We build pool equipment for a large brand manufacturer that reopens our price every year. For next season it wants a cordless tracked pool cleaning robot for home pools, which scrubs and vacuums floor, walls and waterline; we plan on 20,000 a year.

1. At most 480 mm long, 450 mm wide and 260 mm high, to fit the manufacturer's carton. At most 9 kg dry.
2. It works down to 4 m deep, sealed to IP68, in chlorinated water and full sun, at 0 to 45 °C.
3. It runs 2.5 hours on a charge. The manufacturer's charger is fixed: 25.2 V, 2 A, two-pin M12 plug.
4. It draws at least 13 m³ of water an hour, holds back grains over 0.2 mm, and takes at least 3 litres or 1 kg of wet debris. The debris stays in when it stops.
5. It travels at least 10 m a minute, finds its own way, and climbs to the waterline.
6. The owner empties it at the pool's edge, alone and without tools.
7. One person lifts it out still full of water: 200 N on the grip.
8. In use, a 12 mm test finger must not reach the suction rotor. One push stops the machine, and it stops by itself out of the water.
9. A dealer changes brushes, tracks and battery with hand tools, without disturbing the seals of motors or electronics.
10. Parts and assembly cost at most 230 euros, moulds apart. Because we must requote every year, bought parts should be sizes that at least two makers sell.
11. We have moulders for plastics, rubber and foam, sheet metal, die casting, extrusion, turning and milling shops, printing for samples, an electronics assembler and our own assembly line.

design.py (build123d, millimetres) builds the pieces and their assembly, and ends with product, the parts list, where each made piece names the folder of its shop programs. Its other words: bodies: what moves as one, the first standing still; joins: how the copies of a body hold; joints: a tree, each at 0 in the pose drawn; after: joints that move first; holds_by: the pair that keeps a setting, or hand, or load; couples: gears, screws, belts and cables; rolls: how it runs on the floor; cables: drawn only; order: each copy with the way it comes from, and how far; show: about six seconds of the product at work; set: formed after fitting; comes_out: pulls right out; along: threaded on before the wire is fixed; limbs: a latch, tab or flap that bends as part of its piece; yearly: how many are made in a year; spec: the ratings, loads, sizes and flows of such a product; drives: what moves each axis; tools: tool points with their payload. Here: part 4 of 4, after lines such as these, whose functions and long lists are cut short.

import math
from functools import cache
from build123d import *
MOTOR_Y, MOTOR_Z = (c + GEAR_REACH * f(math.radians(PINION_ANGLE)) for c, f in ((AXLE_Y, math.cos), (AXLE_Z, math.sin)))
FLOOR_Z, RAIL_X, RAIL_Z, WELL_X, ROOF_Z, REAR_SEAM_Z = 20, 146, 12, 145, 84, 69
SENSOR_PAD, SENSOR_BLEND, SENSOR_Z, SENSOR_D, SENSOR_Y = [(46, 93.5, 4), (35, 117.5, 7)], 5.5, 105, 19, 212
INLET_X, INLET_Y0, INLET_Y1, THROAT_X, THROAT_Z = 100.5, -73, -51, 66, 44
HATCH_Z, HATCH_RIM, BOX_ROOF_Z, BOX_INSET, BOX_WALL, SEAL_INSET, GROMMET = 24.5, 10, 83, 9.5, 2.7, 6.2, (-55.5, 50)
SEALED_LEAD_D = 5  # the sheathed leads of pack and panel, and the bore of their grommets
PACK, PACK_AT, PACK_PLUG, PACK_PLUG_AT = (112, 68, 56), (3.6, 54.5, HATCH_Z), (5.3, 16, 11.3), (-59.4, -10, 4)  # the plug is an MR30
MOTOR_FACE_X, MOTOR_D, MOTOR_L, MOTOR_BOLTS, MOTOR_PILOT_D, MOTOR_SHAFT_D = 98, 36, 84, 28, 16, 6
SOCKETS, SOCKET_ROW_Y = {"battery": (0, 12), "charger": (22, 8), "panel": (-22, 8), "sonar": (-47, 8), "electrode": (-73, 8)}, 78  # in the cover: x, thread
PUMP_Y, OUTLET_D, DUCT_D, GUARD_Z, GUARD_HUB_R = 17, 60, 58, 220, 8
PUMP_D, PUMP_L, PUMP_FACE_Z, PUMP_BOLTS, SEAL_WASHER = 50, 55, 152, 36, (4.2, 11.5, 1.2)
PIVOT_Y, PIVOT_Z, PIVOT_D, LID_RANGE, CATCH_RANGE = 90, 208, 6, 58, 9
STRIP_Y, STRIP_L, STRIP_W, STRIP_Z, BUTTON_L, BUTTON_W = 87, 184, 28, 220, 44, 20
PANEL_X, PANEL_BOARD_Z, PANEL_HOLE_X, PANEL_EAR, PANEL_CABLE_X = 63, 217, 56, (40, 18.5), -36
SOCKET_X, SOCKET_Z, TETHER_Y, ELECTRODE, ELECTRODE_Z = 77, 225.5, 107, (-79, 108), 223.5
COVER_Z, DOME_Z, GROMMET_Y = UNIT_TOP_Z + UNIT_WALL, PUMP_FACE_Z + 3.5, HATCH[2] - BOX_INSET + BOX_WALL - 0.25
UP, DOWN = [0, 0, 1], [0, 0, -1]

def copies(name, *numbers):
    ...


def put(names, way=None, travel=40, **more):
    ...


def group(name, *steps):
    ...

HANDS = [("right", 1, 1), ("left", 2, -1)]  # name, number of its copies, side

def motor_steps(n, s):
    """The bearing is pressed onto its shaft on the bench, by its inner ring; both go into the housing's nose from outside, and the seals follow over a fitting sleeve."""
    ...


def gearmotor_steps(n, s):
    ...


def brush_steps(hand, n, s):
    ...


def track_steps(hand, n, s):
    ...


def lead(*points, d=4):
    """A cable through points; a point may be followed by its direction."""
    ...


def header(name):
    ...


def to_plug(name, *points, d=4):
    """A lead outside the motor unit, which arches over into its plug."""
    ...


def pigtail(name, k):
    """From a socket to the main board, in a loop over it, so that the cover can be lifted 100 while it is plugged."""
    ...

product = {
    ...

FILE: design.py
    # Supply: the pack gives 21.9 V (18 to 25.2), 3 A in the mean and 7 A at most, through cores of 0.75 mm2, the main board's 8 A fuse and its main switch; the board makes 3.3 V, 0.5 A of it.
    # Each of the three motors has an 8 A three-phase bridge on the main board (traction 0.7 A rated, 1.5 A peak; pump 2.9 A, 4.6 A peak), 5 V for its Hall sensors, and an eight-core lead.
    # The pump is wound for 18 V, so that it holds its speed as the pack runs down.
    # Five leads plug into the motor unit's cover, no two alike: pack (M12, 3 poles), charging socket (3; 25.2 V, 2 A), panel (5; 3.3 V, I2C, button), ultrasonic sensor (4; 3.3 V, serial), water electrode (2).
    # The button stops the robot, wet or dry: a press takes the bridges' enable away, and 2 s open the main switch, both without the processor. Off, it draws under 10 uA.
    # The processor also stops when the electrode is dry. The leads to the deck lie in loops, so that the top can be lifted and unplugged. The pack unplugs behind its own cover.
    "cables": [
        to_plug("battery", *((*(Vector(PACK_AT) + PACK_PLUG_AT + (0, s * PACK_PLUG[1] / 2, PACK_PLUG[2] / 2)), 0, 1, 0) for s in (-1, 1)), (GROMMET[0], GROMMET_Y - 15, GROMMET[1], 0, 1, 0), (GROMMET[0], GROMMET_Y + 3, GROMMET[1], 0, 1, 0),
                (-72, 117, 52, -1, 0, 0), (-95, 98, 57), (-106, 62, 63), (-128, 36, 76), (-145, 28, 100, *UP), (-145, 30, 135), (-130, 46, 147), (-112, 70, 148), (-96, 100, 148), (-50, 108, 147), (-12, 110, 157), d=SEALED_LEAD_D),
        to_plug("panel", (PANEL_CABLE_X, STRIP_Y, PANEL_BOARD_Z, *DOWN), (PANEL_CABLE_X, STRIP_Y, 204, *DOWN), (-40, 102, 180), (-46, 134, 173), (-34, 141, 154), (-22, 121, 150), d=SEALED_LEAD_D),
        to_plug("charger", (SOCKET_X, STRIP_Y, SOCKET_Z - 16, *DOWN), (76, 100, 184), (74, 122, 168), (54, 134, 156), (30, 118, 152)),
        to_plug("electrode", (*ELECTRODE, ELECTRODE_Z - 8, *DOWN), (-80, 106, 190), (-88, 124, 170), (-76, 138, 156), (-66, 120, 152)),
        to_plug("sonar", (0, 201, SENSOR_Z + SENSOR_D / 2, *UP), (0, 196, 144), (0, 176, 156), (-4, 144, 153), (-38, 116, 157)),
        *(pigtail(name, k) for k, name in enumerate(SOCKETS)),
        lead((MOTOR_FACE_X - MOTOR_L + 6, MOTOR_Y - MOTOR_D / 2, MOTOR_Z, 0, -1, 0), (21, 82, 109), (40, 66, 114), (70, 56, 117), (100, 53, 118), header("right motor")),
        lead((MOTOR_L - MOTOR_FACE_X - 6, MOTOR_Y - MOTOR_D / 2, MOTOR_Z, 0, -1, 0), (-20, 80, 109), (-6, 56, 114), (30, 46, 119), (98, 26, 119), header("left motor")),
        lead((-PUMP_D / 2, PUMP_Y, 112, -1, 0, 0), (-48, 34, 116), (-32, 54, 122), (0, 52, 125), (28, 38, 123), header("pump")),
    ],
    "order": [
        group("motor unit", put("Motor housing-1"), *(step for _, n, s in HANDS for step in motor_steps(n, s)), *(step for _, n, s in HANDS for step in gearmotor_steps(n, s)), put(copies("Bracket screw", 4), UP, 60),
              put("Heat pad-1", UP, 50), put("Main board-1", UP, 50), put(copies("Main board screw", 4), UP, 50), put("Desiccant-1", UP, 50), put("Housing seal-1", UP),
              group("pump", put("Housing cover-1"), put(["Pump motor-1", "Pump shaft-1"], DOWN, 70), put(copies("Screw seal", 4), UP), put(copies("Pump motor screw", 4), UP), put("Shaft seal-5", UP, 50), put("Shaft seal-6", UP, 50),
                    put(["Power socket-1", *copies("Lead socket", 4)], DOWN), put(["Socket nut-2", *copies("Lead socket nut", 4)], UP)),
              put("@pump", UP, 50), put(copies("Housing screw", 16), UP), put("Impeller-1", UP), put("Impeller screw-1", UP)),
        put("Chassis-1"), put(copies("Drain flap", 2), DOWN), put("Drain plate-1", DOWN), put(copies("Drain plate screw", 2), DOWN), put("Scraper-1", DOWN),
        group("drain wall", put("Drain wall-1"), put(copies("Drain flap", 3, 4), [0, -1, 0])), put("@drain wall", UP, 140), put(copies("Drain wall screw", 2), DOWN, 60),
        put(copies("Trim weight", 2), UP, 130), put(copies("Weight screw", 4), UP, 130), put("Ultrasonic sensor-1", path=[[0, -9.5, 0], [0, 0, 60]]), put("Float-1", UP, 80),
        group("battery box", put("Battery box-1"), put("Grommet-2", [0, 1, 0]), put("Battery seal-1", DOWN)), put("@battery box", UP, 140),

        group("battery", put("Battery pack-1"), put("Battery pad-1", UP)), put("@battery", DOWN, 80), put("Battery plug-1", path=[[0, 8, 0], [0, 0, -45]]), put("Battery cover-1", DOWN), put(copies("Battery cover screw", 6), DOWN),
        put("@motor unit", UP, 100), put(copies("Unit screw", 4), DOWN, 90), put("Suction hood-1", UP, 180), put("Pump tower-1", UP), put(copies("Tower screw", 4), UP, 60), put("Pump guard-1", UP),
        group("basket", put("Basket-1"), put("Filter mesh-1", UP, 170), put("Inlet flap-1", UP, 160), put("Basket handle-1", [0, -1, 0], 100), put("Handle pin-1", [1, 0, 0]), put("Handle pin-2", [-1, 0, 0])), put("@basket", UP, 190),
        group("panel", put("Control strip-1"), put("Button-1", DOWN), put("Panel board-1", DOWN), put(copies("Panel board screw", 2), DOWN), put("Panel back-1", DOWN), put("Grommet-1", DOWN), put("Charging socket-1", UP), put("Socket nut-1", DOWN)),
        group("deck", put("Deck-1"), put("@panel", DOWN, 90), put(copies("Panel screw", 4), DOWN, 80), put("Charging cap-1", UP), put("Water electrode-1", DOWN, 90), put("Handle grip-1", DOWN, 90), put(copies("Grip screw", 2), DOWN, 80),
              put("Handle scoop-1", DOWN, 90), put(copies("Scoop screw", 2), DOWN, 70), put(copies("Hinge arm", 2), DOWN, 80), put(copies("Hinge cap", 2), path=[[0, 0, -4], [0, 12, -30], [0, 0, -30]]), put(copies("Hinge cap screw", 6), DOWN, 70)),
        group("lid", put("Lid-1"), put("Catch-1", DOWN, 60), put(copies("Catch screw", 2), DOWN, 60)),
        group("top", put("Shell-1"), put("@deck", UP, 80), put(copies("Deck screw", 6), DOWN, 140), put("@lid", path=[[0, -3, 0], [0, 0, 90]]), put(copies("Arm screw", 4), DOWN, 150)),
        put(["Power plug-1", *copies("Lead plug", 4)], UP), put("@top", UP, 170), put(copies("Shell screw", 10), DOWN, 150),
        *(step for hand, n, s in HANDS for step in brush_steps(hand, n, s)), group("brushes", put("Centre support-1"), put("@right brush", [1, 0, 0]), put("@left brush", [-1, 0, 0])), put("@brushes", DOWN, 100), put("Support screw-1", DOWN),
        *(step for hand, n, s in HANDS for step in track_steps(hand, n, s)),
    ],
    "show": [{"move": {"right wheel": -200, "left wheel": -200, "impeller": 2160}, "seconds": 2.5, "steady": True}, {"move": {"catch": CATCH_RANGE}, "seconds": 0.3}, {"move": {"lid": LID_RANGE}, "seconds": 1.2},
             {"move": {"basket handle": 90}, "seconds": 0.7}, {"move": {"basket": 110}, "seconds": 1.3}],
    "spec": {"size": [400, 430, 230], "grams": 7900, "volts": 21.9, "watts": 65, "run_hours": 2.5, "ip": 68, "depth_m": 4, "use": "outdoor, wet", "celsius": [0, 45],
             "flows": [{"of": "water", "bar": 0.05, "in": [0, (INLET_Y0 + INLET_Y1) / 2, FLOOR_Z], "out": [13, PUMP_Y + 3, GUARD_Z + 3], "open": {"inlet flap": 60}}],
             "loads": [{"on": "Deck-1", "newtons": 200, "way": [0, 1, 1], "at": [0, 158, 228]}]},  # lifted by the handle, full of water
}
